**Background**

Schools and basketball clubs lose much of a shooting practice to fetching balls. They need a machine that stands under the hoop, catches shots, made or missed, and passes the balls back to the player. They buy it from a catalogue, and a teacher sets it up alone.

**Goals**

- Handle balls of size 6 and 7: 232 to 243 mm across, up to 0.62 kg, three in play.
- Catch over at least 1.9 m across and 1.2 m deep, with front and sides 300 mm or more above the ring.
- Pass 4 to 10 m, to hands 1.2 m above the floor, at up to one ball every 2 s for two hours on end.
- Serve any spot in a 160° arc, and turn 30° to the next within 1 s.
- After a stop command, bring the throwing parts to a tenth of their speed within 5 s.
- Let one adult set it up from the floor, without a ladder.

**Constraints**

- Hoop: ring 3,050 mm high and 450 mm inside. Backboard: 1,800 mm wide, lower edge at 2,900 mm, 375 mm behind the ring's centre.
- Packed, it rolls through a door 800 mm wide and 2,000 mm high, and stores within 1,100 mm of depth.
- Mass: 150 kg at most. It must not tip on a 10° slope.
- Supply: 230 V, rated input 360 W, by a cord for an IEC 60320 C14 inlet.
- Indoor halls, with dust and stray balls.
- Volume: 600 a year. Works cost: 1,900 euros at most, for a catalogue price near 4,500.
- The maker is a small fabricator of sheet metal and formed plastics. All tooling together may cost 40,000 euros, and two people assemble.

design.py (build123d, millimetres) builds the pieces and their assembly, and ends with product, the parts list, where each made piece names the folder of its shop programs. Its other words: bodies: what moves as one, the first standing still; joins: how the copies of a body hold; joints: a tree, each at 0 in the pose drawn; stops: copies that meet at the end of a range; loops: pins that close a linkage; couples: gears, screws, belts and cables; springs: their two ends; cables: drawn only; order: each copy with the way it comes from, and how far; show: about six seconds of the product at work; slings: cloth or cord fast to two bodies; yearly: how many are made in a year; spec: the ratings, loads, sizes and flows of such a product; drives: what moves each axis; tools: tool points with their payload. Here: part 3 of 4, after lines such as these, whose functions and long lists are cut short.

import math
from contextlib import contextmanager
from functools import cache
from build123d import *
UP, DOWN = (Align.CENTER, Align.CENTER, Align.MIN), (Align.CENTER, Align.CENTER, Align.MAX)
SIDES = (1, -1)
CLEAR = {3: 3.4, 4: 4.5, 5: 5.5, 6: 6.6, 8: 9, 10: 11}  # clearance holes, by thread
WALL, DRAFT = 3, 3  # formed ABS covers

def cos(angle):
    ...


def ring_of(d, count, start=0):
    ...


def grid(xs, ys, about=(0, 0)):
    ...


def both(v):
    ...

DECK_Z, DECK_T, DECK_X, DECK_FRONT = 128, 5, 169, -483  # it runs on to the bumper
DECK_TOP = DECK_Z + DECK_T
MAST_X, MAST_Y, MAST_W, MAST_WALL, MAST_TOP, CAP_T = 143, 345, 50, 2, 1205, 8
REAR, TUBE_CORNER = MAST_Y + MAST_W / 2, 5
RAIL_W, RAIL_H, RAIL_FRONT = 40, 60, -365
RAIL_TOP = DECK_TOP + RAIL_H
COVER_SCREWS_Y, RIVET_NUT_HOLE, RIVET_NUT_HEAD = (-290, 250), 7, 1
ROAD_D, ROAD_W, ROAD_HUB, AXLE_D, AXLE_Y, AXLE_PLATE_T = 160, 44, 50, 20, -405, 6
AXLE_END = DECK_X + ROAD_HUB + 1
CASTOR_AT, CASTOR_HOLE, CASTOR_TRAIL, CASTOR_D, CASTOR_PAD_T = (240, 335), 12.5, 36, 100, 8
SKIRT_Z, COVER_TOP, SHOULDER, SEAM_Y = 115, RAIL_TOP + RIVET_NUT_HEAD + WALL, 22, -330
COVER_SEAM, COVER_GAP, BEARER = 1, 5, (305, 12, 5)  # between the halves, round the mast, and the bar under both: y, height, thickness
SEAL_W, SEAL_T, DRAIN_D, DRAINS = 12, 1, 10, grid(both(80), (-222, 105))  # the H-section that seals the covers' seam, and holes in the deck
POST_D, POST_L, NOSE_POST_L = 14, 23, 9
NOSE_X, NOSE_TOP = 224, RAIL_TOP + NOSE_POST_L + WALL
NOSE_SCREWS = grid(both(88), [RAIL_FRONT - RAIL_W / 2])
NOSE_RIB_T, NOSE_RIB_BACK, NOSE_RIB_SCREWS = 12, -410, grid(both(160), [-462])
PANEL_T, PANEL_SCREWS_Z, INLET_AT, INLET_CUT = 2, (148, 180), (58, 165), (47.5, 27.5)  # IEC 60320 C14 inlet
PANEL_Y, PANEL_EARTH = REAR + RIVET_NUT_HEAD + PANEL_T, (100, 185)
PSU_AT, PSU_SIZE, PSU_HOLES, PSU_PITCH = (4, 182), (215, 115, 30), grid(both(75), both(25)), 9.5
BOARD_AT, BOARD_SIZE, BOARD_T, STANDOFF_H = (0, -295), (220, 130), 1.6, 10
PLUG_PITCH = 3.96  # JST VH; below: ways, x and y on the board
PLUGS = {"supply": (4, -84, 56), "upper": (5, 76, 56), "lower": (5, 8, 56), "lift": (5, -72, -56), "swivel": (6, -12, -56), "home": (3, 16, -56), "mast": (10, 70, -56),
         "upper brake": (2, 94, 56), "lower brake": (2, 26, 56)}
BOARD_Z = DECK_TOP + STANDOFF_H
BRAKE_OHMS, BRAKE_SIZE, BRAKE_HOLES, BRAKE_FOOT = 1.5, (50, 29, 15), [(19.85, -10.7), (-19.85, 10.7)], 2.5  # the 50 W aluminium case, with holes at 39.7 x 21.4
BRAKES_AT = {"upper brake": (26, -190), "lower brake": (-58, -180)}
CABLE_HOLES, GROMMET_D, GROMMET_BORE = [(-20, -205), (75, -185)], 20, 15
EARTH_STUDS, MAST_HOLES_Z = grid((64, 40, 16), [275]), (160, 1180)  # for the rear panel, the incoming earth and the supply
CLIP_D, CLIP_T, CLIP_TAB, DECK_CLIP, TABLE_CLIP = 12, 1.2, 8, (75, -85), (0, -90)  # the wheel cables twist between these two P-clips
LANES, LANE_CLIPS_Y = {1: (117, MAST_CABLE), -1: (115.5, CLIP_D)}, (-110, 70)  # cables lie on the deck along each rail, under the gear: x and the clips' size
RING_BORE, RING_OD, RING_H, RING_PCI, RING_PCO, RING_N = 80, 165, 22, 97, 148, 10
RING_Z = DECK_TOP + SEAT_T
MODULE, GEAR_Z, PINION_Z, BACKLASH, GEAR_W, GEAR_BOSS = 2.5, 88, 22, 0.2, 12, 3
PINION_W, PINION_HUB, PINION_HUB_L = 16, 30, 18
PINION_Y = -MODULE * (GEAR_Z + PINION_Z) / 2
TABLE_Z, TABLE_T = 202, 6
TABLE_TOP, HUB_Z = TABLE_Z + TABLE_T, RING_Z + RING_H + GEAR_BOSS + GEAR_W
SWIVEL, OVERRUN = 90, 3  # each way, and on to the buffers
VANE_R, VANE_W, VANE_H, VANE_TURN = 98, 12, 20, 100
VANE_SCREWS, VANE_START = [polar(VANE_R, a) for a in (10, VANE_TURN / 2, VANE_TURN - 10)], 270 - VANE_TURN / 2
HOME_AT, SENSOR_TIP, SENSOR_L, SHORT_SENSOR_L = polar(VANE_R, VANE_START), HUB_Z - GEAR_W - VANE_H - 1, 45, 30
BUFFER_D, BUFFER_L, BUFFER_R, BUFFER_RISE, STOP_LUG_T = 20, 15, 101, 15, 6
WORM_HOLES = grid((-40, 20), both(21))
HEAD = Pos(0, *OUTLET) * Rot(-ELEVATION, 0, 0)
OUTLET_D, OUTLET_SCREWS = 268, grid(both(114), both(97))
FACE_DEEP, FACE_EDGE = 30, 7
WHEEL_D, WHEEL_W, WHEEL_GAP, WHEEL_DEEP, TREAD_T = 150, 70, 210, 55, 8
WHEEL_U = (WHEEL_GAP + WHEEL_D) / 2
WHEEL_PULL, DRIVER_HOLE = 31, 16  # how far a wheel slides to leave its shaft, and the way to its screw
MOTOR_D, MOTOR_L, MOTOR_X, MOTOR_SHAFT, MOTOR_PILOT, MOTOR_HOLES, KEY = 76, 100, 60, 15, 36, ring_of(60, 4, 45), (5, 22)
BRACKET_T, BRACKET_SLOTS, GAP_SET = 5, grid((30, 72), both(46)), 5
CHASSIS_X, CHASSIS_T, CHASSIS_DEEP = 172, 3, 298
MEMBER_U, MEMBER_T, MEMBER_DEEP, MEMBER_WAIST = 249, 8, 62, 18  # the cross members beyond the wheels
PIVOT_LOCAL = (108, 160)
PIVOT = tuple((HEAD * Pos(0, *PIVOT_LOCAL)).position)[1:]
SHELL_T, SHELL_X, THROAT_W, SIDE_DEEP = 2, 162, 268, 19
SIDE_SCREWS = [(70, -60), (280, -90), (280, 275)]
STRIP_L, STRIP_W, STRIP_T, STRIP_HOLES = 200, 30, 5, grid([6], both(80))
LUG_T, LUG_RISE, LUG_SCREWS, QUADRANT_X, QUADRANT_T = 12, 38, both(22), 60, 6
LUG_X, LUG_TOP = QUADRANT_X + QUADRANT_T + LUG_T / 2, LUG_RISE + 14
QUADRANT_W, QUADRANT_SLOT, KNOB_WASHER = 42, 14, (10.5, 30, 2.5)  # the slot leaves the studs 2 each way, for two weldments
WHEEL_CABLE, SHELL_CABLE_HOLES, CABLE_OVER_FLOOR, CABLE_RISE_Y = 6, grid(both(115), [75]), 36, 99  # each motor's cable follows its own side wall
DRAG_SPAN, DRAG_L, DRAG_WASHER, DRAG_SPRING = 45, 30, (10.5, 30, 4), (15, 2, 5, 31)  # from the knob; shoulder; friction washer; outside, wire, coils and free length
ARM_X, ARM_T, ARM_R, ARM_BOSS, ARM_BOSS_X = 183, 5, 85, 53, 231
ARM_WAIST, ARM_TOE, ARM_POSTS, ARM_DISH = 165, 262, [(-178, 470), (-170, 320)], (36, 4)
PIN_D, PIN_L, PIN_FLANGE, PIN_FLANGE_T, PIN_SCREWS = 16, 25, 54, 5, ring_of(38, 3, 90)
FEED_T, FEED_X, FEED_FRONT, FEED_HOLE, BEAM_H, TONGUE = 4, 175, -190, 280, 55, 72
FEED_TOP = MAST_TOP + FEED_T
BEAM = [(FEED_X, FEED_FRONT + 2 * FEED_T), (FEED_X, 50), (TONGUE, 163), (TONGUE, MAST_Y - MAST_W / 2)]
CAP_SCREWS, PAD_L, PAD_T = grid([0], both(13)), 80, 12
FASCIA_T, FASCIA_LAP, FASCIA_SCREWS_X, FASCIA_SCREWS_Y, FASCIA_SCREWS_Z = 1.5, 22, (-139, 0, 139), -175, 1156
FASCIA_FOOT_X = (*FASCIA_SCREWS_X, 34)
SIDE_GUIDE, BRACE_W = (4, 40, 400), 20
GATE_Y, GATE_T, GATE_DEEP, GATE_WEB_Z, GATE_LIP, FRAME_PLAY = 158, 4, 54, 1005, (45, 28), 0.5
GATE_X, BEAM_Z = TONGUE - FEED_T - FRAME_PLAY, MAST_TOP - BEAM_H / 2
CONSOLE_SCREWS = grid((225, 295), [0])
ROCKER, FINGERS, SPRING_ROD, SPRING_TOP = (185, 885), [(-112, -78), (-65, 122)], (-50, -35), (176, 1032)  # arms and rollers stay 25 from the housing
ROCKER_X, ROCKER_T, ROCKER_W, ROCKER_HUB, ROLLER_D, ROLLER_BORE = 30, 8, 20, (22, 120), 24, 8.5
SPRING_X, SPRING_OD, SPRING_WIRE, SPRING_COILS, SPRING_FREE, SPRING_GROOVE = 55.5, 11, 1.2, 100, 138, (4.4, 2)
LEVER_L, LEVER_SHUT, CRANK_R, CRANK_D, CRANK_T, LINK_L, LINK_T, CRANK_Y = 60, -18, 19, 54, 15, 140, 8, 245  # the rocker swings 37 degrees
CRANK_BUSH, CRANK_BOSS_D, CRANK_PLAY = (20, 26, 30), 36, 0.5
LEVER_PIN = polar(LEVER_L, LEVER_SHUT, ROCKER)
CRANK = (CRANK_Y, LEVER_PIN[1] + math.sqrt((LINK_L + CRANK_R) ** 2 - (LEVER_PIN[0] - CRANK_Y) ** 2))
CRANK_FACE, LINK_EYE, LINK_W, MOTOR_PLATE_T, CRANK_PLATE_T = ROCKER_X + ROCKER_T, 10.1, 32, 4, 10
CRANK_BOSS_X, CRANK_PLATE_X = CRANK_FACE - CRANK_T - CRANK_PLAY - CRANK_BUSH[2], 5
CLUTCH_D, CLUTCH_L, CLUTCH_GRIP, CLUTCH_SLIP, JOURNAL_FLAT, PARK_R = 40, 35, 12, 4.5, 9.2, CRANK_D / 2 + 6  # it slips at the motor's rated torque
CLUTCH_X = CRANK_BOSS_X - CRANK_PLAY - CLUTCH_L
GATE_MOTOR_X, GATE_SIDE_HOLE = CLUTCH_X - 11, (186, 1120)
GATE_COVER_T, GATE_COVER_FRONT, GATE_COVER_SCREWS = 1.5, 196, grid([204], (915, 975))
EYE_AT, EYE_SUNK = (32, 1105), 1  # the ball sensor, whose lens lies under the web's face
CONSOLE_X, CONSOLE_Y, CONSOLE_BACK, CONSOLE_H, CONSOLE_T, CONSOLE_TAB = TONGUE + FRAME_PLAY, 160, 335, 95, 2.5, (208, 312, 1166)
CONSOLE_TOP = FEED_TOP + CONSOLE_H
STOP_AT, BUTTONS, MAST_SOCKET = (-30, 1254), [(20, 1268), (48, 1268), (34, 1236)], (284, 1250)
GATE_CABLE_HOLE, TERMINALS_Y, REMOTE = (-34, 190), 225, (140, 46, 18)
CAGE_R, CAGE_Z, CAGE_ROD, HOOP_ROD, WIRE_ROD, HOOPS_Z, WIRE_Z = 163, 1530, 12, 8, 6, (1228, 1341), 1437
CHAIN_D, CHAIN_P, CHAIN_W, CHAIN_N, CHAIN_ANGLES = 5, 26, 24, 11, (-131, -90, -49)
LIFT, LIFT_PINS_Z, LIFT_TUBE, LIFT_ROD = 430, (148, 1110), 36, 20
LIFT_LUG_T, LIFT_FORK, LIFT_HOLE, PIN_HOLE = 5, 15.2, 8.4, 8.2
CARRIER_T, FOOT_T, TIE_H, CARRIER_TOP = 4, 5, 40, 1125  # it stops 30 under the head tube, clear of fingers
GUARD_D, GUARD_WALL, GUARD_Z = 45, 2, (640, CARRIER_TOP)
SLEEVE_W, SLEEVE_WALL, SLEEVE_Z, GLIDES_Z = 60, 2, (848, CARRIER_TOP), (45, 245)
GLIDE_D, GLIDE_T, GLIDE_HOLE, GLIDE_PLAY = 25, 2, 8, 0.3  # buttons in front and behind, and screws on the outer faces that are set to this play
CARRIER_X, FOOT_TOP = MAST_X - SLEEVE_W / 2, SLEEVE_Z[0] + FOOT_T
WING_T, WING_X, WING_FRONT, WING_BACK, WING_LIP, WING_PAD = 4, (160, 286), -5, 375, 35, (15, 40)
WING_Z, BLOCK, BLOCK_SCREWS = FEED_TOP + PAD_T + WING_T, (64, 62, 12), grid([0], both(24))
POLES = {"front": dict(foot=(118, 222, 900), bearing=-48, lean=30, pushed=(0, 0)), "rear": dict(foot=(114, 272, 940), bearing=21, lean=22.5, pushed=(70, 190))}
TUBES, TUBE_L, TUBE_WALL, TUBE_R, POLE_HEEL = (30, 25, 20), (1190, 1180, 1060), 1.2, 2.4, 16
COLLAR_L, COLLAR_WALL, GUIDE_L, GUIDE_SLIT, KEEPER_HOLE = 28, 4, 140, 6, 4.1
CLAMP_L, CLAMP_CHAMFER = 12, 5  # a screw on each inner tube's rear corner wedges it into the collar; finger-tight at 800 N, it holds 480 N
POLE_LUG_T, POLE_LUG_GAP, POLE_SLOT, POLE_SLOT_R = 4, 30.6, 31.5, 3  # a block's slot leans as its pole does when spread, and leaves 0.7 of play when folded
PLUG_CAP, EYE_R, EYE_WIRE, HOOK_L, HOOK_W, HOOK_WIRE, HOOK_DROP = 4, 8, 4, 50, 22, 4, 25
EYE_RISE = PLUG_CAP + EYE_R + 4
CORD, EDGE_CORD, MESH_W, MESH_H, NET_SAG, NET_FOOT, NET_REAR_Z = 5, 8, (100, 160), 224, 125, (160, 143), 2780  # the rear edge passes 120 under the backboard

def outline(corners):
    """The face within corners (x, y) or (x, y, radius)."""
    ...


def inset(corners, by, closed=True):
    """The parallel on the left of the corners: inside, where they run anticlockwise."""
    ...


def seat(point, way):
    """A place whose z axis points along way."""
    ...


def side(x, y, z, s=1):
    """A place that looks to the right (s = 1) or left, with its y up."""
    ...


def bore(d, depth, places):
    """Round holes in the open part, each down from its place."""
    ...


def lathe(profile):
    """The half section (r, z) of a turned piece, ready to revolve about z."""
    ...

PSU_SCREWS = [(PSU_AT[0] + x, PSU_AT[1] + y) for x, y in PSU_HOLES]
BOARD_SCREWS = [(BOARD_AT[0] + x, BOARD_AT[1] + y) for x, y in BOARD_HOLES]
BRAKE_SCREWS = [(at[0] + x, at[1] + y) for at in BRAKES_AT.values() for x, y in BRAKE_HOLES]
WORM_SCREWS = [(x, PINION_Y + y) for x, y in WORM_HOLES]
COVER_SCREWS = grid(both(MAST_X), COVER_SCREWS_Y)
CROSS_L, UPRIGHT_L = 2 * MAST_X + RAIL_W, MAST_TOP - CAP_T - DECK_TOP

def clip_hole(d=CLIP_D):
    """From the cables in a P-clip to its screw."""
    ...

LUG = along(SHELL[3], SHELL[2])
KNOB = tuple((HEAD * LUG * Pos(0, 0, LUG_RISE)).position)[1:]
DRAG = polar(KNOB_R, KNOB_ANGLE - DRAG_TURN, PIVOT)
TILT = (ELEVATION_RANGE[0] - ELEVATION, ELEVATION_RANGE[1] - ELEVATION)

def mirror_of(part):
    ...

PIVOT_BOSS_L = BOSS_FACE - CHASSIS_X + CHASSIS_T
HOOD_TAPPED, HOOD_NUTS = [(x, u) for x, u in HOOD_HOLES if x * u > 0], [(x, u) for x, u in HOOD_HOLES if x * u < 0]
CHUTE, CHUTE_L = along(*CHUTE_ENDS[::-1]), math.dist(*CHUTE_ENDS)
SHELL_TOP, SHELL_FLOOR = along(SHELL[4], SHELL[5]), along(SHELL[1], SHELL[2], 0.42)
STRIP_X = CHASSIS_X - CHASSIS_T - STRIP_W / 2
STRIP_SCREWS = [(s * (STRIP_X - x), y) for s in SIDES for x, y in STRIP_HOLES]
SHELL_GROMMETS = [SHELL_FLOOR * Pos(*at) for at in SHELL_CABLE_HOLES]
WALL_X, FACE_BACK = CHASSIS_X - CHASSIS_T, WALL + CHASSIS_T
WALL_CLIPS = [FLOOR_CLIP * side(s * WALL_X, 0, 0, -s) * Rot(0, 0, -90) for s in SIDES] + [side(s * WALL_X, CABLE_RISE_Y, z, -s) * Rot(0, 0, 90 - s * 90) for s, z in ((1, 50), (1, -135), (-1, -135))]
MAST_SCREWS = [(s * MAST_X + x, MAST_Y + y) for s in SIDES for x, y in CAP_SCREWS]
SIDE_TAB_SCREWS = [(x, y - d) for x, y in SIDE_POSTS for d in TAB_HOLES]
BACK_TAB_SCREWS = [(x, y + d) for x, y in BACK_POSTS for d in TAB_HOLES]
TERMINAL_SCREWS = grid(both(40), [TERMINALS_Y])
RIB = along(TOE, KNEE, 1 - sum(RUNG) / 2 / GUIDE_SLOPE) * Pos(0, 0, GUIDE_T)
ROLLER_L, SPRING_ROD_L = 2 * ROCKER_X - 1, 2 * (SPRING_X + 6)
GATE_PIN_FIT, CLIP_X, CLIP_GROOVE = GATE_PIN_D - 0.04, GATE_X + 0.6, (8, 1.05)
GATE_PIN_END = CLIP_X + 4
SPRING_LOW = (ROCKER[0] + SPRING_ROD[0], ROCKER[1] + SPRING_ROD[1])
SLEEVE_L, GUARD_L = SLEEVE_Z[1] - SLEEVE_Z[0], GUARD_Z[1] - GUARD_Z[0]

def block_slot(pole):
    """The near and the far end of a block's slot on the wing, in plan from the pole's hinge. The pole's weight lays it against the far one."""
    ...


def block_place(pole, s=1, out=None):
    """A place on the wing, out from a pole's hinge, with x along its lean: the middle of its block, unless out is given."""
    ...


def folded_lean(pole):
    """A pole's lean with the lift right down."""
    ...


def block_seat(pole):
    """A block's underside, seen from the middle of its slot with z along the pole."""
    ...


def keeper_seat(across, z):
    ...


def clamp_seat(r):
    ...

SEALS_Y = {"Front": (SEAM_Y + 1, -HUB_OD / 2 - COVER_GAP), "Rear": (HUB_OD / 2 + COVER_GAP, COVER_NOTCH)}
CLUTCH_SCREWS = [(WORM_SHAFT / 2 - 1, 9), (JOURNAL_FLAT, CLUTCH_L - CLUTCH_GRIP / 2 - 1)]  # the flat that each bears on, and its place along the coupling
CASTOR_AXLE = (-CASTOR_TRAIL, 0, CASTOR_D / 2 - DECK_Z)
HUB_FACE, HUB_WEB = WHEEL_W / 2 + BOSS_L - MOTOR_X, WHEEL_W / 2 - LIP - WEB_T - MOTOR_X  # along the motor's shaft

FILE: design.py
def make_remote():
    """A display and twelve keys, for speed, spin, interval, spots, drill and the count of balls."""
    long, wide, high = REMOTE
    with BuildPart() as remote:
        with BuildSketch():
            RectangleRounded(long, wide, 10)
        extrude(amount=high - 1)
        fillet(remote.faces().sort_by(Axis.Z)[-1].edges(), 3)
        with Locations((-36, 0, high - 1)):
            Box(48, 32, 1.6, mode=Mode.SUBTRACT)
        with Locations((28, 0, high - 1)), GridLocations(17, 12, 4, 3):
            Cylinder(4, 1, align=UP)
        add(make_remote_magnet(), mode=Mode.SUBTRACT)
    return remote.part


def make_remote_magnet():
    with BuildPart() as magnet:
        Cylinder(12.5, 3, align=UP)
    return magnet.part


def make_board_socket(ways):
    with BuildPart() as header:
        Box(ways * PLUG_PITCH, 8.5, 3.2, align=UP)
        with Locations((0, 3.5)):
            Box(ways * PLUG_PITCH - 2, 1.5, 9.4, align=UP)  # its wall keys the plug
        with Locations((0, 0, -3.4)), GridLocations(PLUG_PITCH, 0, ways, 1):
            Box(1.14, 1.14, 14.3, align=UP)
    return header.part


PLUG_TOP = 13.8


def make_plug(ways):
    with BuildPart() as plug:
        with Locations((0, -0.65, 3.2)):
            Box(ways * PLUG_PITCH, 6.7, PLUG_TOP - 3.2, align=UP)
        with GridLocations(PLUG_PITCH, 0, ways, 1):
            Box(1.1, 1.1, 11.2, align=UP, mode=Mode.SUBTRACT)
    return plug.part


def make_sensor(d, length):
    """A threaded barrel, with its face on z = 0."""
    with BuildPart() as sensor:
        revolve(lathe([(0, -length), (d / 2 - 1, -length), (d / 2, 1 - length), (d / 2, -0.5), (d / 2 - 0.5, 0), (0, 0)]), Axis.Z)
    return sensor.part


def make_thin_nut(d, key, high):
    with BuildPart() as nut:
        extrude(outline(ring_of(key / cos(30), 6)), high)
        Cylinder(d / 2, high, align=UP, mode=Mode.SUBTRACT)
    return nut.part


def make_stop_body():
    with BuildPart() as body:
        revolve(lathe([(0, -13), (11, -13), (11, 0), (14.75, 0), (14.75, 11, 1.2), (9.2, 11), (9.2, 5), (0, 5)]), Axis.Z)
    return body.part


def make_stop_head():
    with BuildPart() as head:
        revolve(lathe([(0, 10), (9, 10), (9, 20), (20, 20, 1.5), (20, 39, 9.5), (0, 39)]), Axis.Z)
    return head.part


def make_stop_contacts():
    with BuildPart() as contacts:
        with Locations((0, 0, -13)):
            Box(29.5, 29.5, 6, align=DOWN)
            Box(9.7, 38, 34, align=DOWN)
    return contacts.part


def make_button():
    with BuildPart() as button:
        revolve(lathe([(0, -24), (8, -24), (8, 0), (9, 0), (9, 1.5), (6.2, 1.5), (6.2, 1), (6, 1), (6, 2), (0, 2)]), Axis.Z)
    return button.part


TERMINALS_H = 14


def make_terminal_strip():
    with BuildPart() as strip:
        Box(116, 17, 5, align=UP)
        with GridLocations(10, 0, 12, 1):
            Box(5, 17, TERMINALS_H, align=UP)
        bore(CLEAR[3], 5, [(x, 0, 5) for x, _ in TERMINAL_SCREWS])
        bore(6, TERMINALS_H - 5, [(x, 0, TERMINALS_H) for x, _ in TERMINAL_SCREWS])
    return strip.part


def oval(length, width, wire):
    """A closed link in the xz plane; length and width are those of the wire's middle."""
    r, side = width / 2, (length - width) / 2
    with BuildPart() as link:
        with BuildLine(Plane.XZ):
            Line((-r, 0), (-r, side))
            ThreePointArc((-r, side), (0, side + r), (r, side))
            Line((r, side), (r, -side))
            ThreePointArc((r, -side), (0, -side - r), (-r, -side))
            Line((-r, -side), (-r, 0))
        with BuildSketch(), Locations((-r, 0)):
            Circle(wire / 2)
        sweep()
    return link.part


def make_chain():
    link = oval(CHAIN_P + CHAIN_D, CHAIN_W - CHAIN_D, CHAIN_D).solid()
    return Part([Location((0, 0, -CHAIN_P / 2 - k * (CHAIN_P - 0.02)), (0, 0, 90 * (k % 2))) * link for k in range(CHAIN_N)])


def make_snap_hook():
    return oval(HOOK_L - HOOK_WIRE, HOOK_W - HOOK_WIRE, HOOK_WIRE)


def make_tip_plug():
    inside = TUBES[2] - 2 * TUBE_WALL
    with BuildPart() as plug:
        with BuildSketch():
            RectangleRounded(TUBES[2] + 2, TUBES[2] + 2, 3)
        extrude(amount=PLUG_CAP)
        with BuildSketch():
            RectangleRounded(inside - 1.5, inside - 1.5, 1)
        extrude(amount=-24)
        with BuildSketch(*[Plane.XY.offset(-z) for z in (5, 11, 17)]):
            RectangleRounded(inside + 0.08, inside + 0.08, TUBE_R - TUBE_WALL + 0.04)  # ribs, as they lie in the tube
        extrude(amount=-3)
        bore(5, 18, [(0, 0, PLUG_CAP)])
    return plug.part


def make_eye():
    with BuildPart() as eye:
        revolve(lathe([(0, -12), (2.5, -12), (2.5, 0), (5, 0), (5, 2), (1.5, 4), (0, 4)]), Axis.Z)
        with Locations((0, 0, EYE_RISE - PLUG_CAP)):
            Torus(EYE_R, EYE_WIRE / 2, rotation=(90, 0, 0))
    return eye.part


# ---- The poles as they stand, and the net between their hooks
def pole_frames(pole, s):
    """The hinge, the feet of the middle and top tubes, the tip, and the hook's near end with z along it."""
    p = POLES[pole]
    x, y, z = p["foot"]
    hinge = Pos(s * x, y, z) * Rot(0, 0, s * p["bearing"]) * Rot(0, s * p["lean"], 0)
    middle = hinge * Pos(0, 0, TUBE_L[0] - POLE_HEEL - GUIDE_L - p["pushed"][0])
    top = middle * Pos(0, 0, TUBE_L[1] - GUIDE_L - p["pushed"][1])
    tip = top * Pos(0, 0, TUBE_L[2])
    hook = tip * Pos(0, 0, EYE_RISE) * Rot(0, -s * (90 + HOOK_DROP), 0) * Pos(0, 0, EYE_R - (EYE_WIRE + HOOK_WIRE) / 2 - 0.02)
    return hinge, middle, top, tip, hook


NET_LOOP, CORD_GIVE = 8, 0.2  # a loop's radius, and how far its cord flattens on the hook
NET_LOOPS = {(pole, s): pole_frames(pole, s)[4] * Pos(0, 0, HOOK_L - HOOK_WIRE + NET_LOOP - (CORD + HOOK_WIRE) / 2 + CORD_GIVE) for pole in POLES for s in SIDES}


def net_panel(low_a, low_b, high_b, high_a, sag):
    """Diamond mesh in an edge cord; it gathers toward the cage."""
    plane = Plane(origin=(low_a + low_b) / 2, x_dir=low_b - low_a, z_dir=(low_b - low_a).cross(high_a - low_a))
    a, b, c, d = (tuple(plane.to_local_coords(p))[:2] for p in (low_a, low_b, high_b, high_a))
    high, lean = (c[1] + d[1]) / 2, (c[0] + d[0]) / (c[1] + d[1])

    def knot(i, j):
        y = j * MESH_H / 2 + 50
        return i * (MESH_W[0] + (MESH_W[1] - MESH_W[0]) * min(1, y / 1200)) / 2 + lean * y, y

    def border(p, q, r, s):
        return Face(Wire([Edge.make_line(s, p), Edge.make_line(p, q), Edge.make_line(q, r), Edge.make_three_point_arc(r, ((r[0] + s[0]) / 2, (r[1] + s[1]) / 2 - sag), s)]))

    rows = [(i, j) for j in range(round(2 * high / MESH_H) + 1) for i in range(-j - 5, j + 6) if (i + j) % 2 == 0]
    meshes = Compound([outline(inset([knot(i, j - 1), knot(i + 1, j), knot(i, j + 1), knot(i - 1, j)], CORD / 2)) for i, j in rows])
    holes = [hole for hole in (border(*inset([a, b, c, d], EDGE_CORD)) & meshes).faces() if hole.area > 250]
    with BuildPart() as panel:
        extrude(plane * Face(border(a, b, c, d).outer_wire(), [hole.outer_wire() for hole in holes]), CORD / 2, both=True)
    return panel.part


def make_net():
    lace, (x, y) = (CAGE_ROD + CORD) / 2 + 0.02, NET_FOOT
    front, rear = ((NET_LOOPS[pole, 1] * Pos(0, 0, NET_LOOP)).position for pole in POLES)
    foot = Vector(x, 0, CAGE_Z + lace)
    normal = (front - foot).cross(rear - foot)
    low_front, low_rear = (foot + Vector(-k * y * normal.Y / normal.X, k * y, 0) for k in (-1, 1))
    waist = low_rear + (rear - low_rear) * ((NET_REAR_Z - foot.Z) / (rear.Z - foot.Z))

    def left(p):
        return Vector(-p.X, p.Y, p.Z)

    side = net_panel(low_front, low_rear, rear, front, NET_SAG)
    crossings = [math.degrees(math.asin(y / CAGE_R)), math.degrees(math.acos(x / CAGE_R))]
    with BuildPart() as net:
        add([net_panel(left(low_front), low_front, front, left(front), NET_SAG), side, mirror_of(side), net_panel(left(low_rear), low_rear, waist, left(waist), 15)])
        with Locations(*NET_LOOPS.values()):
            Torus(NET_LOOP, CORD / 2, rotation=(90, 0, 0))
        with Locations(*[Rot(0, 0, half + s * a) * Pos(CAGE_R, 0, CAGE_Z) for a in crossings for s in SIDES for half in (0, 180)]):
            Torus(lace, CORD / 2, rotation=(90, 0, 0))
    return net.part


# ---- Where each piece goes, in the order of assembly
AT, BODIES, JOINS, JOINTS, STOPS, STEPS = {}, {"base": []}, [], [], [], [[]]

X, Y, Z = Vector(1, 0, 0), Vector(0, 1, 0), Vector(0, 0, 1)
FLIP, HALF_TURN = Rot(180, 0, 0), Rot(0, 0, 180)


def xyz(v):
    return [round(c, 6) + 0 for c in v]


def point(place, *local):
    return (place * Pos(*local)).position


def heading(place, *local):
    return point(place, *local) - place.position


def front(x, y, z):
    """A place that looks to the front, with its y up."""
    return Pos(x, y, z) * Rot(90, 0, 0)


def level(points, z):
    return [Pos(x, y, z) for x, y in points]


def lay(name, places, body="base"):
    """Copies of a piece on a body; gives their names."""
    done = len(AT.setdefault(name, []))
    AT[name] += places
    copies = [f"{name}-{k + 1}" for k in range(done, len(AT[name]))]
    BODIES.setdefault(body, []).extend(copies)
    return copies


def put(copies, way=Z, travel=80):
    STEPS[-1].append({"put": copies, "from": xyz(Vector(way).normalized()), "travel": travel})


def steer(copies, *moves):
    """Puts copies in by several straight moves, which lead from their place outward."""
    STEPS[-1].append({"put": copies, "path": [xyz(move) for move in moves]})
    return copies


def fit(name, places, body="base", way=None, travel=80):
    """Lays copies and puts them in, each from way, or else from its own z."""
    copies, ways = lay(name, places, body), {}
    for copy, place in zip(copies, places):
        ways.setdefault(tuple(xyz(way or heading(place, 0, 0, 1))), []).append(copy)
    for direction, together in ways.items():
        put(together, direction, travel)
    return copies


def screws(size, places, body="base", beyond=3):
    return fit(size, places, body, travel=int(size.split("x")[-1]) + beyond)


def join(kind, copies, others):
    """Each copy to each of the others."""
    JOINS.extend([a, b, kind] for a in copies for b in others)
    return copies


def pair(kind, copies, others):
    """Each copy to its own other."""
    JOINS.extend([a, b, kind] for a, b in zip(copies, others, strict=True))
    return copies


@contextmanager
def aside(name, *moves):
    """What is built aside, and then goes in as one; the moves lead from its place outward."""
    STEPS.append([])
    yield
    steps = STEPS.pop()
    STEPS[-1].append({"group": name, "steps": steps})
    steer(["@" + name], *moves)


def joint(name, kind, on, at, axis, span=None, moves=None, **more):
    JOINTS.append({"name": name, "type": kind, "on": on, "moves": moves or name, "at": xyz(at), "axis": xyz(axis), **({"range": list(span)} if span else {}), **more})


def stop(name, at, one, other):
    STOPS.append({"joint": name, "at": at, "between": one + other})


def grommets(panel, places, body="base"):
    return fit(f"Grommet {panel}", places, body, travel=panel + 4)


def weld_nuts(places, sheet, body="base", way=None, travel=10):
    return join("weld", fit("Weld nut", places, body, way, travel), sheet)


def p_clip(at, body="base", d=CLIP_D):
    fit(f"P-clip {d}", [at], body, travel=20)
    screws("Button screw M4x8", [at * Pos(clip_hole(d), 0, 2 * CLIP_T)], body)


def earth(at):
    """One lug on a stud of its own: it lies on a pad of bare steel, under a toothed washer and a lock nut. Gives the lug's wire end."""
    for name, z in (("Ring terminal", 0), ("Toothed washer", 0.8), ("Lock nut M5", 1.4)):
        fit(name, [at * Pos(0, 0, z)], travel=15)
    return point(at, 18, 0, 2.6)


# Base weldment, MIG
deck = fit("Deck", [Pos(0, 0, DECK_Z)])
uprights = join("weld", fit("Upright", [Pos(s * MAST_X, MAST_Y, DECK_TOP) * Rot(0, 0, 90 - s * 90) for s in SIDES]), deck)
pair("weld", fit("Upright cap", level(grid(both(MAST_X), [MAST_Y]), MAST_TOP - CAP_T)), uprights)
rails = join("weld", fit("Rail", [front(s * MAST_X, MAST_Y - MAST_W / 2, DECK_TOP + RAIL_H / 2) for s in SIDES], way=Z), deck)
pair("weld", rails, uprights)
pair("weld", join("weld", fit("Castor pad", [Pos(s * CASTOR_AT[0], CASTOR_AT[1], DECK_TOP) * Rot(0, 0, 90 - s * 90) for s in SIDES]), deck), uprights)
cross_tube = join("weld", fit("Cross tube", [side(-CROSS_L / 2, RAIL_FRONT - RAIL_W / 2, DECK_TOP + RAIL_H / 2)], way=Z), deck + rails)
join("weld", fit("Nose post", level(NOSE_SCREWS, RAIL_TOP)), cross_tube)
BUFFER_SEATS = [Rot(0, 0, 270 + s * (VANE_TURN / 2 + SWIVEL + OVERRUN)) * front(BUFFER_R, s * BUFFER_L, DECK_TOP + BUFFER_RISE) * Rot(0, 90 - s * 90, 0) for s in SIDES]
join("weld", fit("Stop lug", BUFFER_SEATS, way=Z), deck)
join("weld", fit("Bearer", [front(0, BEARER[0] + BEARER[2], COVER_TOP - WALL - SEAL_T)], way=Z), rails)
join("weld", fit("Lift lug", [front(0, MAST_Y + y, LIFT_PINS_Z[0]) for y in (LIFT_FORK, LIFT_LUG_T - LIFT_FORK)], way=Z), deck)
axle_plates = join("weld", fit("Axle plate", [side(s * (DECK_X - AXLE_PLATE_T), AXLE_Y, ROAD_D / 2, s) for s in SIDES], way=-Z), deck)
join("weld", fit("Axle", [side(0, AXLE_Y, ROAD_D / 2)], travel=2 * AXLE_END), axle_plates)
for x, rail, upright in zip(both(MAST_X), rails, uprights):
    join("crimp", fit("Rivet nut", level(grid([x], COVER_SCREWS_Y), RAIL_TOP)), [rail])
    join("crimp", fit("Rivet nut", [front(x, REAR, z) * FLIP for z in PANEL_SCREWS_Z]), [upright])

# Wheels and castors
for s, hand in zip(SIDES, ("right", "left")):
    hub, end = side(s * (DECK_X + 0.5 + ROAD_HUB / 2), AXLE_Y, ROAD_D / 2, s), side(s * AXLE_END, AXLE_Y, ROAD_D / 2, s)
    put(lay("Road wheel centre", [hub], f"{hand} road wheel") + lay("Road wheel tyre", [hub], f"{hand} road wheel"), s * X)
    fit("Axle washer", [end])
    screws("Button screw M8x16", [end * Pos(0, 0, 2)])
    joint(f"{hand} road wheel", "hinge", "base", hub.position, X)
    stem = Pos(s * CASTOR_AT[0], CASTOR_AT[1], DECK_Z)
    fork = stem * Rot(0, 0, -90)
    wheel = fork * front(*CASTOR_AXLE)
    put(lay("Castor head", [stem]) + lay("Castor fork", [fork], f"{hand} castor") + lay("Castor wheel", [wheel], f"{hand} castor wheel"), -Z)
    fit("Flange nut", [stem * Pos(0, 0, DECK_T + CASTOR_PAD_T)])
    joint(f"{hand} castor", "hinge", "base", stem.position, Z)
    joint(f"{hand} castor wheel", "hinge", f"{hand} castor", wheel.position, X)

# Swivel. The screws of ring, pinion, axle, wheels and crank go in with thread locker
fit("Buffer", BUFFER_SEATS, travel=25)
fit("Lock nut M6", [at * Pos(0, 0, -STOP_LUG_T) * FLIP for at in BUFFER_SEATS], travel=15)
fit("Bearing seat", [Pos(0, 0, DECK_TOP)])
put(lay("Slewing outer ring", [Pos(0, 0, RING_Z)]) + lay("Slewing inner ring", [Pos(0, 0, RING_Z)], "yoke"))
screws("Cap screw M5x25", level(ring_of(RING_PCO, RING_N), RING_Z + RING_H - 5.4))
HOME = Pos(*HOME_AT, SENSOR_TIP)
fit("Home sensor", [HOME])
fit("Thin nut M8", [Pos(*HOME_AT, DECK_Z) * FLIP])
SWIVEL_MOTOR = Pos(0, PINION_Y, DECK_Z)
swivel_motor = lay("Gear motor", [SWIVEL_MOTOR]) + lay("Gear motor shaft", [SWIVEL_MOTOR], "pinion")
put(swivel_motor, -Z)
screws("Cap screw M5x12", level(WORM_SCREWS, DECK_TOP))
PINION = Pos(0, PINION_Y, HUB_Z - GEAR_W / 2 - PINION_W / 2 - PINION_HUB_L)
pinion = fit("Pinion", [PINION], "pinion")
screws("Set screw M5x10", [PINION * side(PINION_HUB / 2, 0, PINION_HUB_L / 2)], "pinion", 40)
with aside("swivel gear", 80 * Z):
    swivel_gear = fit("Swivel gear", [Pos(0, 0, RING_Z + RING_H)], "yoke")
    fit("Vane", [Rot(0, 0, VANE_START) * Pos(0, 0, HUB_Z - GEAR_W - VANE_H / 2)], "yoke", -Z)
    screws("Cap screw M6x20", [Rot(0, 0, VANE_START) * at for at in level(VANE_SCREWS, HUB_Z)], "yoke")
fit("Swivel hub", [Pos(0, 0, HUB_Z)], "yoke")
joint("swivel", "hinge", "base", (0, 0, TABLE_Z), Z, (-SWIVEL, SWIVEL), moves="yoke")
joint("pinion", "hinge", "base", PINION.position, Z)

# Lift actuator
LIFT_FOOT = Pos(0, MAST_Y, LIFT_PINS_Z[0])
lift = lay("Lift actuator", [LIFT_FOOT]) + lay("Lift rod", [Pos(0, MAST_Y, LIFT_PINS_Z[1])], "carrier")
put(lift)
screws("Cap screw M8x40", [LIFT_FOOT * front(0, -LIFT_FORK, 0)], beyond=40)
fit("Lock nut M8", [LIFT_FOOT * front(0, LIFT_FORK, 0) * FLIP], travel=15)

# Electrics in the base
PSU = Pos(*PSU_AT, DECK_TOP) * HALF_TURN
fit("Power supply", [PSU])
screws("Button screw M4x8", [at * FLIP for at in level(PSU_SCREWS, DECK_Z)])
join("press", fit("Stud M5x15", level(EARTH_STUDS, DECK_Z), way=-Z), deck)
EARTH_LUGS = [earth(at * Rot(0, 0, 90 * k)) for k, at in enumerate(level(EARTH_STUDS, DECK_TOP))]
fit("Brake resistor", level(BRAKES_AT.values(), DECK_TOP))  # on heat-sink paste
screws("Cap screw M3x6", level(BRAKE_SCREWS, DECK_TOP + BRAKE_FOOT))
grommets(DECK_T, level(CABLE_HOLES, DECK_TOP))
p_clip(Pos(*DECK_CLIP, DECK_Z) * FLIP)
for s, (x, d) in LANES.items():
    for y in LANE_CLIPS_Y:
        p_clip(Pos(s * x, y, DECK_TOP) * Rot(0, 0, 90 + s * 90), d=d)
grommets(MAST_WALL, [side(MAST_X - MAST_W / 2, MAST_Y, MAST_HOLES_Z[0], -1)])
fit("Standoff", level(BOARD_SCREWS, DECK_TOP))
SOCKETS = {use: Pos(BOARD_AT[0] + x, BOARD_AT[1] + y, BOARD_Z + BOARD_T) for use, (_, x, y) in PLUGS.items()}
with aside("controller", 80 * Z):
    board = fit("Controller board", [Pos(*BOARD_AT, BOARD_Z)])
    sockets = {use: join("solder", fit(f"Socket {PLUGS[use][0]} way", [at]), board) for use, at in SOCKETS.items()}
screws("Cap screw M3x6", level(BOARD_SCREWS, BOARD_Z + BOARD_T))
for use, at in SOCKETS.items():
    join("press", fit(f"Plug {PLUGS[use][0]} way", [at]), sockets[use])  # a plug grips its pins and latches
INLET = Location(Plane(origin=(INLET_AT[0], PANEL_Y, INLET_AT[1]), x_dir=Z, z_dir=Y))
PANEL_STUD = front(PANEL_EARTH[0], PANEL_Y, PANEL_EARTH[1])
with aside("rear panel", 80 * Y):
    rear_panel = fit("Rear panel", [front(0, PANEL_Y, 0)])
    join("press", fit("Stud M5x12", [PANEL_STUD], way=Y), rear_panel)
    PANEL_LUG = earth(PANEL_STUD * Pos(0, 0, PANEL_T) * Rot(0, 0, -90))
    inlet = join("snap", fit("Mains inlet", [INLET]), rear_panel)
    join("press", fit("Inlet boot", [INLET], way=-Y, travel=40), inlet)
screws("Button screw M5x16", [front(x, PANEL_Y, z) * FLIP for x, z in grid(both(MAST_X), PANEL_SCREWS_Z)])

# Yoke weldment, MIG
with aside("yoke", 100 * Z):
    turntable = fit("Turntable", [Pos(0, 0, TABLE_Z)], "yoke")
    quadrant = join("weld", fit("Quadrant", [side(QUADRANT_X, 0, 0)], "yoke", Z), turntable)
    for s in SIDES:
        arm = join("weld", fit("Arm", [side(s * (ARM_X + ARM_T / 2) - ARM_T / 2, *PIVOT)], "yoke", Z), turntable)
        join("weld", fit("Post", [side(s * (ARM_X + ARM_T), y, z, s) for y, z in ARM_POSTS], "yoke"), arm)
screws("Cap screw M5x60", level(ring_of(RING_PCI, RING_N), TABLE_TOP), "yoke")
p_clip(Pos(*TABLE_CLIP, TABLE_TOP), "yoke")

# Base covers
with aside("right cover", 300 * X):
    cover = fit("Base cover right", [Pos()])
    for which, (y, _) in SEALS_Y.items():
        join("clamp", fit(f"{which} seal", [Pos(0, y, COVER_TOP)], way=-X, travel=20), cover)
fit("Base cover left", [Pos()], way=-X, travel=300)
screws("Button screw M5x16", level(COVER_SCREWS, COVER_TOP))
with aside("nose", 150 * Z):
    nose = fit("Nose cover", [Pos()])
    join("glue", fit("Nose rib", [Pos(x, 0, 0) for x, _ in NOSE_RIB_SCREWS], way=Y - Z), nose)
screws("Button screw M5x8", level(NOSE_SCREWS, NOSE_TOP))
screws("Button screw M5x16", [at * FLIP for at in level(NOSE_RIB_SCREWS, DECK_Z)])

# Head
MOTORS, wheel_motors = {}, {}
with aside("head", -700 * Y):
    chassis = fit("Chassis", [HEAD], "head")
    nuts = [side(s * (CHASSIS_X - CHASSIS_T), y, z, -s) for s in SIDES for y, z in SIDE_SCREWS] + [front(x, WALL + CHASSIS_T, z) * FLIP for x, z in OUTLET_SCREWS]
    weld_nuts([HEAD * at for at in nuts], chassis, "head", heading(HEAD, 0, 1, 0), CHASSIS_DEEP)
    bosses = [HEAD * side(s * (CHASSIS_X - CHASSIS_T), *PIVOT_LOCAL, s) for s in SIDES]
    for at in bosses:
        join("weld", fit("Pivot boss", [at], "head", heading(at, 0, 0, -1), 30), chassis)
    join("weld", fit("Cross member", [HEAD * Rot(0, 90 - s * 90, 0) * Pos(0, 0, MEMBER_U) for s in SIDES], "head"), chassis)
    join("weld", fit("Lock bracket", [HEAD * LUG], "head", heading(HEAD, 0, 1, 0)), chassis)
    for wall, z in ((SHELL_TOP, SHELL_T), (SHELL_FLOOR, SHELL_T), (CHUTE, -STRIP_T)):
        for s in SIDES:
            join("weld", fit("Strip", [HEAD * wall * Pos(s * STRIP_X, 0, z) * Rot(0, 0, 90 - s * 90)], "head", -s * X, 40), chassis)
    pair("press", fit("Pivot bush", [at * Pos(0, 0, PIVOT_BOSS_L) for at in bosses], "head"), ["Pivot boss-1", "Pivot boss-2"])
    for at in (HEAD * clip for clip in WALL_CLIPS):
        tab = at * Pos(clip_hole(WHEEL_CABLE), 0, 2 * CLIP_T)
        for name, place in ((f"P-clip {WHEEL_CABLE}", at), ("Washer M4", tab), ("Button screw M4x6", tab * Pos(0, 0, 0.8))):
            steer(lay(name, [place], "head"), heading(at, 0, 0, WALL_X), heading(HEAD, 0, -250, 0))
    for s, name in zip(SIDES, ("upper wheel", "lower wheel")):
        bracket = HEAD * Rot(0, 90 - s * 90, 0) * Pos(MOTOR_X, WHEEL_DEEP, WHEEL_U)
        motor = MOTORS[name] = bracket * Location(Plane(origin=(0, 0, 0), x_dir=Z, z_dir=X))
        wheel, inward = motor * Pos(0, 0, -MOTOR_X), -s * X
        studs = [bracket * front(x, WALL - WHEEL_DEEP, u) * FLIP for x, u in BRACKET_SLOTS]
        join("press", fit("Stud M6x20", studs, "head", heading(HEAD, 0, -1, 0)), chassis)
        with aside(name + " drive", heading(HEAD, 0, 40, 0), 30 * inward, heading(HEAD, 0, 450, 0)):
            fit("Motor bracket", [bracket], "head")
            wheel_motors[name] = lay("Wheel motor", [motor], "head") + lay("Wheel motor shaft", [motor], name)
            put(wheel_motors[name], -inward)
            screws("Cap screw M5x12", [motor * at * FLIP for at in level(MOTOR_HOLES, -BRACKET_T)], "head")
            fit("Key", [motor], name, heading(motor, 1, 0, 0), 10)
        fit("Washer M6", [at * Pos(0, 0, CHASSIS_T + BRACKET_T) for at in studs], "head", travel=400)
        fit("Lock nut M6", [at * Pos(0, 0, CHASSIS_T + BRACKET_T + 1.6) for at in studs], "head", travel=400)
        with aside(name, WHEEL_PULL * inward, heading(HEAD, 0, 0, -s * 15), heading(HEAD, 0, -200, 0)):
            hub = fit("Wheel hub", [wheel], name)
            join("overmould", fit("Tread", [wheel], name), hub)
        fit("Wheel washer", [motor * Pos(0, 0, HUB_WEB) * FLIP], name)
        screws("Cap screw M6x16", [motor * Pos(0, 0, HUB_WEB - 1.5) * FLIP], name)
        joint(name, "hinge", "head", wheel.position, inward)
    fit("Chute", [HEAD * CHUTE], "head", heading(HEAD * CHUTE, 0, -1, 0), 550)
    screws("Button screw M5x8", [HEAD * CHUTE * at for at in level(STRIP_SCREWS, WALL)], "head")
    fit("Head shell", [HEAD], "head", X, 400)
    fit("Head lug", [HEAD * LUG * side(QUADRANT_X + QUADRANT_T, 0, 0)], "head", heading(HEAD * LUG, 0, 0, 1))
    screws("Cap screw M6x60", [HEAD * LUG * Pos(LUG_X, y, LUG_TOP) for y in LUG_SCREWS], "head")
    screws("Button screw M5x8", [HEAD * wall * at * FLIP for wall in (SHELL_TOP, SHELL_FLOOR) for at in level(STRIP_SCREWS, 0)], "head")
    grommets(SHELL_T, [HEAD * at * FLIP for at in SHELL_GROMMETS], "head")
    for s, hand in zip(SIDES, ("right", "left")):
        fit(f"Side cover {hand}", [HEAD * side(s * (CHASSIS_X + WALL - SIDE_DEEP), 0, 0, s)], "head")
        screws("Button screw M5x12", [HEAD * side(s * (CHASSIS_X + WALL), y, z, s) for y, z in SIDE_SCREWS], "head")
    with aside("head front", heading(HEAD, 0, -80, 0)):
        fit("Head front", [HEAD * front(0, FACE_DEEP, 0)], "head")
        fit("Hood", [HEAD * front(0, 0, 0) * turn for turn in (Pos(), HALF_TURN)], "head")
        screws("Button screw M3x10", [HEAD * front(x, -WALL, z) for x, z in HOOD_NUTS], "head")
        fit("Lock nut M3", [HEAD * front(x, WALL, z) * FLIP for x, z in HOOD_NUTS], "head", travel=10)
    screws("Button screw M5x12", [HEAD * front(x, 0, z) for x, z in OUTLET_SCREWS], "head")
    screws("Button screw M3x10", [HEAD * front(x, -WALL, z) for x, z in HOOD_TAPPED], "head")
fit("Pivot pin", [side(s * (ARM_X + ARM_T), *PIVOT) * Rot(0, 90 - s * 90, 0) for s in SIDES], "yoke")
screws("Cap screw M5x12", [side(s * (ARM_X + ARM_T + PIN_FLANGE_T), PIVOT[0] + y, PIVOT[1] + z, s) for s in SIDES for y, z in PIN_SCREWS], "yoke")
fit("Knob washer", [side(QUADRANT_X, *KNOB, -1)], "head", travel=30)
knob = fit("Star knob", [side(QUADRANT_X - KNOB_WASHER[2], *KNOB, -1)], "head", travel=30)
DRAG_SEAT = side(QUADRANT_X, *DRAG, -1)
fit("Friction washer", [DRAG_SEAT], "head")
fit("Drag spring", [DRAG_SEAT * Pos(0, 0, DRAG_WASHER[2])], "head")
drag = fit("Drag screw", [DRAG_SEAT * Pos(0, 0, -QUADRANT_T)], "head", travel=DRAG_L + 15)
for s, hand in zip(SIDES, ("right", "left")):
    fit(f"Arm cover {hand}", [side(s * (ARM_X + ARM_T), *PIVOT, s)], "yoke")
    screws("Button screw M5x8", [side(s * (ARM_X + ARM_T + POST_L + WALL), y, z, s) for y, z in ARM_POSTS], "yoke")
joint("elevation", "hinge", "yoke", (0, *PIVOT), -X, TILT, moves="head", holds_by=knob + quadrant)
for end, stud in zip(TILT, (knob, drag)):
    stop("elevation", end, stud, quadrant)

# Pole carrier weldment, MIG; its sleeves are set on the same jig pins as the uprights
fit("Guard tube", [Pos(0, MAST_Y, GUARD_Z[0])], "carrier", travel=GUARD_L + 20)
with aside("carrier", 400 * Z):
    foot_plate = fit("Foot plate", [Pos(0, 0, SLEEVE_Z[0])], "carrier")
    for pole, p in POLES.items():
        for s in SIDES:
            foot = Pos(s * p["foot"][0], *p["foot"][1:]) * Rot(0, 0, s * p["bearing"])
            join("weld", fit(f"{pole.title()} lug", [foot * front(0, y, 0) for y in (-POLE_LUG_GAP / 2, POLE_LUG_GAP / 2 + POLE_LUG_T)], "carrier", Z, 120), foot_plate)
    SLEEVES = [Pos(s * MAST_X, MAST_Y, SLEEVE_Z[0]) * Rot(0, 0, 90 - s * 90) for s in SIDES]
    sleeves = join("weld", fit("Sleeve", SLEEVES, "carrier", Y), foot_plate)
    join("weld", fit("Carrier plate", [front(0, MAST_Y - GUARD_D / 2, FOOT_TOP)], "carrier", Z, 320), sleeves + foot_plate)
    join("weld", fit("Carrier tie", [front(0, MAST_Y + GUARD_D / 2 + CARRIER_T, z) for z in (CARRIER_TOP, SLEEVE_Z[0] + TIE_H)], "carrier", Y), sleeves)
    GLIDE_NUTS = [at * side(SLEEVE_W / 2, 0, z) for at in SLEEVES for z in GLIDES_Z]
    pair("weld", fit("Weld nut M10", GLIDE_NUTS, "carrier"), [sleeve for sleeve in sleeves for _ in GLIDES_Z])
    for at, sleeve in zip(SLEEVES, sleeves):
        for z, out in zip(GLIDES_Z, (-Z, Z)):
            for turn in (Pos(), HALF_TURN):
                place = at * turn * front(0, SLEEVE_W / 2 - SLEEVE_WALL, z)
                join("snap", steer(lay("Glide", [place], "carrier"), heading(place, 0, 0, 12), 70 * out), [sleeve])
for at in GLIDE_NUTS:
    tip = [at * Pos(0, 0, GLIDE_PLAY - (SLEEVE_W - MAST_W) / 2)]
    put(lay("Glide screw", tip, "carrier") + lay("Glide tip", tip, "carrier"), heading(at, 0, 0, 1), 25)
fit("Thin nut M10", [at * Pos(0, 0, 8) for at in GLIDE_NUTS], "carrier", travel=12)
screws("Cap screw M8x65", [front(0, MAST_Y - GUARD_D / 2 - CARRIER_T, LIFT_PINS_Z[1])], "carrier")
fit("Lock nut M8", [front(0, MAST_Y + GUARD_D / 2 + CARRIER_T, LIFT_PINS_Z[1]) * FLIP], "carrier", travel=15)
joint("lift", "slide", "base", (0, MAST_Y, LIFT_PINS_Z[1]), Z, (-LIFT, 0), moves="carrier")
for end in (-LIFT, 0):
    stop("lift", end, lift[1:], lift[:1])
grommets(MAST_WALL, [front(MAST_X, MAST_Y - MAST_W / 2, MAST_HOLES_Z[1])])  # the mast cable is drawn up now, and hangs out here with its plug
fit("Blanking grommet", [front(-MAST_X, REAR, MAST_HOLES_Z[1]) * FLIP], travel=MAST_WALL + 4)

# Feeder frame with its gate
CRANK_UP = (Vector(0, *CRANK) - Vector(0, *LEVER_PIN)).normalized()
GATE_AXIS, CRANK_AT = (Location(Plane(origin=(0, *CRANK), x_dir=way, z_dir=X)) for way in (-Z, CRANK_UP))
GATE_MOTOR, PARK_SENSOR = GATE_AXIS * Pos(0, 0, GATE_MOTOR_X), GATE_AXIS * Pos(-PARK_R, 0, CRANK_FACE - CRANK_T - CRANK_PLAY)
CRANK_PIN, GATE_PIVOT = CRANK_AT * Pos(-CRANK_R, 0, CRANK_FACE), side(0, *ROCKER)
BALL_SENSOR, MAST_PLUG = front(EYE_AT[0], GATE_Y + EYE_SUNK, EYE_AT[1]), side(CONSOLE_X + CONSOLE_T, *MAST_SOCKET)
SPRING_WAY = (Vector(0, *SPRING_TOP) - Vector(0, *SPRING_LOW)).normalized()
SPRINGS = [seat(Vector(s * SPRING_X, *SPRING_LOW) + SPRING_WAY * WIRE_ROD / 2, SPRING_WAY) for s in SIDES]

with aside("feeder", 450 * Z):
    feeder_deck = fit("Feeder deck", [Pos(0, 0, MAST_TOP)])
    beams = join("weld", fit("Feeder beam", [Pos(0, 0, BEAM_Z) * Rot(0, 90 - s * 90, 0) for s in SIDES], way=-Z), feeder_deck)
    head_tube = join("weld", fit("Head tube", [side(0, MAST_Y, MAST_TOP - MAST_W / 2)], way=-Z), feeder_deck + beams)
    weld_nuts([at * FLIP for at in level(SIDE_TAB_SCREWS, MAST_TOP)], feeder_deck)
    front_guide = join("weld", fit("Front guide", [Pos()], way=-Z), feeder_deck)
    rib = join("weld", fit("Guide rib", [RIB * Rot(90, 0, 0)], way=-Y), front_guide)
    for s, hand in zip(SIDES, ("right", "left")):
        join("weld", fit("Side guide", [side(s * (FEED_HOLE + SIDE_GUIDE[0]) / 2 - SIDE_GUIDE[0] / 2, 0, MAST_TOP)], way=-Z), feeder_deck + rib)
        pads = fit("Mast pad", [Pos(s * MAST_X, MAST_Y, FEED_TOP) * Rot(0, 0, 90 - s * 90)]) + fit("Wing pad", [Pos(s * (FEED_X - WING_PAD[0] / 2), BEAM[1][1] - WING_PAD[1] / 2 + 5, FEED_TOP)])
        join("weld", fit(f"Wing {hand}", [Pos(0, 0, WING_Z)]), join("weld", pads, feeder_deck))
    housing = join("weld", fit("Gate housing", [Pos()], way=-Z), feeder_deck)
    join("weld", steer(lay("Gate motor plate", [GATE_MOTOR]), 35 * Y, -350 * Z), housing + feeder_deck)
    with aside("crank plate", 35 * Y, -350 * Z):
        crank_plate = fit("Crank plate", [GATE_AXIS * Pos(0, 0, CRANK_PLATE_X)])
        crank_boss = join("weld", fit("Crank boss", [GATE_AXIS * Pos(0, 0, CRANK_BOSS_X)]), crank_plate)
    join("weld", crank_plate, housing + feeder_deck)
    join("press", fit("Crank bush", [GATE_AXIS * Pos(0, 0, CRANK_BOSS_X + CRANK_BUSH[2])], travel=40), crank_boss)
    for s in SIDES:
        steer(lay("Spring anchor", [side(s * (GATE_X - GATE_T), *SPRING_TOP, -s)]), -30 * s * X, 25 * Y, -200 * Z)
        fit("Lock nut M5", [side(s * GATE_X, *SPRING_TOP, s)], travel=12)
    grommets(FEED_T, level([GATE_CABLE_HOLE], FEED_TOP) + [side(-GATE_X, *GATE_SIDE_HOLE, -1)])
    COUPLING = CRANK_AT * Pos(0, 0, CLUTCH_X)
    fit("Slip coupling", [COUPLING], "gate crank", -Z)
    gate_motor = lay("Gear motor", [GATE_MOTOR]) + lay("Gear motor shaft", [CRANK_AT * Pos(0, 0, GATE_MOTOR_X)], "gate crank")
    put(gate_motor, -X, 60)
    screws("Cap screw M5x12", [GATE_MOTOR * at for at in level(WORM_HOLES, MOTOR_PLATE_T)])
    fit("Park sensor", [PARK_SENSOR])
    fit("Thin nut M8", [GATE_AXIS * Pos(-PARK_R, 0, CRANK_PLATE_X) * FLIP], travel=15)
    with aside("crank", 60 * X):
        fit("Crank", [CRANK_AT * Pos(0, 0, CRANK_FACE)], "gate crank")
        screws("Cap screw M8x12", [CRANK_AT * side(CRANK_D / 2, 0, CRANK_FACE - CRANK_T / 2)], "gate crank")
    screws("Set screw M5x10", [COUPLING * side(flat + 10, 0, z) for flat, z in CLUTCH_SCREWS], "gate crank", 15)
    with aside("rocker", -200 * Z):
        rocker_hub = fit("Rocker hub", [GATE_PIVOT], "gate rocker")
        rocker_arms = fit("Rocker lever", [GATE_PIVOT * Pos(0, 0, ROCKER_X)], "gate rocker", X) + fit("Rocker arm", [GATE_PIVOT * Pos(0, 0, -CRANK_FACE)], "gate rocker", -X)
        join("weld", rocker_arms, rocker_hub)
        join("weld", fit("Spring rod", [GATE_PIVOT * Pos(*SPRING_ROD)], "gate rocker", travel=SPRING_ROD_L + 10), rocker_arms)
        join("press", fit("Gate bush", [side(s * ROCKER_HUB[1] / 2, *ROCKER, s) for s in SIDES], "gate rocker"), rocker_hub)
        for name, at in zip(("lower roller", "upper roller"), FINGERS):
            fit("Roller", [GATE_PIVOT * Pos(*at)], name, -Y)
            screws("Cap screw M8x90", [GATE_PIVOT * Pos(*at, CRANK_FACE)], "gate rocker")
            fit("Lock nut M8", [GATE_PIVOT * Pos(*at, -CRANK_FACE) * FLIP], "gate rocker", travel=20)
            joint(name, "hinge", "gate rocker", point(GATE_PIVOT, *at, 0), X)
    gate_pin = fit("Gate pin", [GATE_PIVOT], travel=2 * GATE_PIN_END + 10)
    join("snap", fit("E-clip", [side(s * CLIP_X, *ROCKER) * Rot(0, 90 - s * 90, 0) * Rot(0, 0, 90 - s * 90) for s in SIDES], way=-Y, travel=20), gate_pin)
    pins = {"gate crank": CRANK_PIN, "gate rocker": side(CRANK_FACE, *LEVER_PIN)}
    for body, at in pins.items():
        fit("Link washer", [at], body)
    fit("Link", [CRANK_PIN * Pos(0, 0, 1.6)], "gate link")
    for body, at in pins.items():
        fit("Shoulder screw", [at], body, travel=30)
    springs = fit("Gate spring", SPRINGS, way=-Y)
    fit("Ball sensor", [BALL_SENSOR])
    fit("Thin nut M12", [front(EYE_AT[0], GATE_Y + GATE_T, EYE_AT[1]) * FLIP], travel=45)
    fit("Gate cover", [Pos()], way=-Z, travel=400)
    screws("Button screw M4x6", [side(s * (GATE_X + GATE_COVER_T), y, z, s) for s in SIDES for y, z in GATE_COVER_SCREWS])
    fit("Fascia", [Pos()], way=-Y)
    screws("Button screw M4x8", level(grid(FASCIA_SCREWS_X, [FASCIA_SCREWS_Y]), FEED_TOP + FASCIA_T) + [front(x, FEED_FRONT - FASCIA_T, FASCIA_SCREWS_Z) for x in FASCIA_FOOT_X])
    fit("Terminal strip", [Pos(0, TERMINALS_Y, FEED_TOP)])
    screws("Cap screw M3x10", level(TERMINAL_SCREWS, FEED_TOP + 5))
    STOP_BUTTON, PUSH_BUTTONS = front(STOP_AT[0], CONSOLE_BACK, STOP_AT[1]) * FLIP, [front(x, CONSOLE_BACK, z) * FLIP for x, z in BUTTONS]
    with aside("console", 100 * Z):
        console = fit("Console", [Pos(0, 0, FEED_TOP)])
        weld_nuts([at * FLIP for at in level(BACK_TAB_SCREWS, CONSOLE_TOP - CONSOLE_T)], console)
        fit("Mast socket", [MAST_PLUG], way=-X, travel=20)
        fit("Mast socket nut", [MAST_PLUG], travel=15)
        put(lay("Stop button body", [STOP_BUTTON]) + lay("Stop button head", [STOP_BUTTON]), Y)
        fit("Stop button nut", [STOP_BUTTON * Pos(0, 0, -CONSOLE_T) * FLIP], travel=15)
        fit("Stop button contacts", [STOP_BUTTON], way=-Y, travel=10)
        fit("Push button", PUSH_BUTTONS)
        fit("Push button nut", [at * Pos(0, 0, -CONSOLE_T) * FLIP for at in PUSH_BUTTONS], travel=25)
    screws("Button screw M4x8", [side(s * (CONSOLE_X + CONSOLE_T), y, BEAM_Z + z, s) for s in SIDES for y, z in CONSOLE_SCREWS])
    for pole in POLES:
        for s in SIDES:
            fit(f"{pole.title()} block", [block_place(pole, s) * block_seat(pole).inverse()], way=Z)
            screws("Button screw M5x16", [block_place(pole, s) * at for at in level(BLOCK_SCREWS, BLOCK[2])])
screws("Cap screw M8x25", level(MAST_SCREWS, FEED_TOP + PAD_T))
fit("Mast plug", [MAST_PLUG], travel=20)
PARKED = [front(0, REAR, MAST_TOP - MAST_W / 2) * FLIP]
put(lay("Remote handset", PARKED) + join("magnet", lay("Handset magnet", PARKED), head_tube), Y)
joint("gate crank", "hinge", "base", (CRANK_FACE, *CRANK), X)
joint("gate link", "hinge", "gate crank", CRANK_PIN.position, X)
joint("gate rocker", "hinge", "base", GATE_PIVOT.position, X)

# Poles
hooks, slots = [], []
for pole, p in reversed(POLES.items()):
    for s, hand in zip(SIDES, ("right", "left")):
        hinge, middle, top, tip, hook = pole_frames(pole, s)
        names, up = [f"{pole} {hand} {part}" for part in ("pole", "middle", "top")], heading(hinge, 0, 0, 1)
        feet, turn = [hinge * Pos(0, 0, -POLE_HEEL), middle, top], Rot(0, 0, -90 * (s * p["bearing"] > 0))  # the clamp screws face the rear
        with aside(names[0], 450 * up):
            tubes, collars = [fit("Lower tube", feet[:1], names[0])], []
            for k, (tube, stage) in enumerate((("Middle tube", "Lower"), ("Top tube", "Upper"))):
                with aside(names[k + 1], (GUIDE_L + p["pushed"][k] + 20) * up):
                    tubes.append(fit(tube, [feet[k + 1] * turn], names[k + 1]))
                    guide = join("glue", fit(f"{stage} guide", [feet[k + 1] * turn], names[k + 1], -up, GUIDE_L + 10), tubes[-1])
                mouth = feet[k] * Pos(0, 0, TUBE_L[k]) * turn
                collars.append(fit(f"{stage} collar", [mouth], names[k], travel=TUBE_L[k + 1]))
                screws("Button screw M4x6", [mouth * keeper_seat(TUBES[k] + 2 * COLLAR_WALL, 0)], names[k])
                corner = (TUBES[k + 1] / 2 - TUBE_R) / cos(45) + TUBE_R
                clamp = fit("Clamp screw", [mouth * clamp_seat(corner + CLAMP_L)], names[k], travel=CLAMP_L + 3)
                shut = TUBE_L[k + 1] - GUIDE_L - (COLLAR_L, COLLAR_L / 2)[k]
                joint(names[k + 1], "slide", names[k], mouth.position, up, (p["pushed"][k] - shut, p["pushed"][k]), holds_by=clamp + tubes[-1])
                stop(names[k + 1], p["pushed"][k], guide, collars[k])
            plug = join("press", fit("Tip plug", [tip], names[2]), tubes[2])
            hooks += lay("Snap hook", [hook * Rot(0, 0, 90) * Pos(0, 0, (HOOK_L - HOOK_WIRE) / 2)], names[2])
            put(lay("Eye", [tip * Pos(0, 0, PLUG_CAP)], names[2]) + hooks[-1:], up)
            for name, one, other in ((names[1], collars[1], collars[0]), (names[2], plug, collars[1])):
                stop(name, next(j for j in JOINTS if j["name"] == name)["range"][0], one, other)
        pin = hinge * Rot(0, 0, 180 * (pole == "front"))
        screws("Cap screw M8x50", [pin * front(0, -POLE_LUG_GAP / 2 - POLE_LUG_T, 0)], "carrier")
        fit("Lock nut M8", [pin * front(0, POLE_LUG_GAP / 2 + POLE_LUG_T, 0) * FLIP], "carrier", travel=13)
        joint(names[0], "hinge", "carrier", hinge.position, heading(hinge, 0, s, 0), (folded_lean(pole) - p["lean"], 0))
        edge = block_place(pole, s, block_slot(pole)[1]).position
        slots.append({"between": [names[0], "base"], "type": "slot", "at": xyz(edge), "axis": xyz(heading(hinge, 0, s, 0)), "along": xyz(up)})  # the pole slides on its block's edge
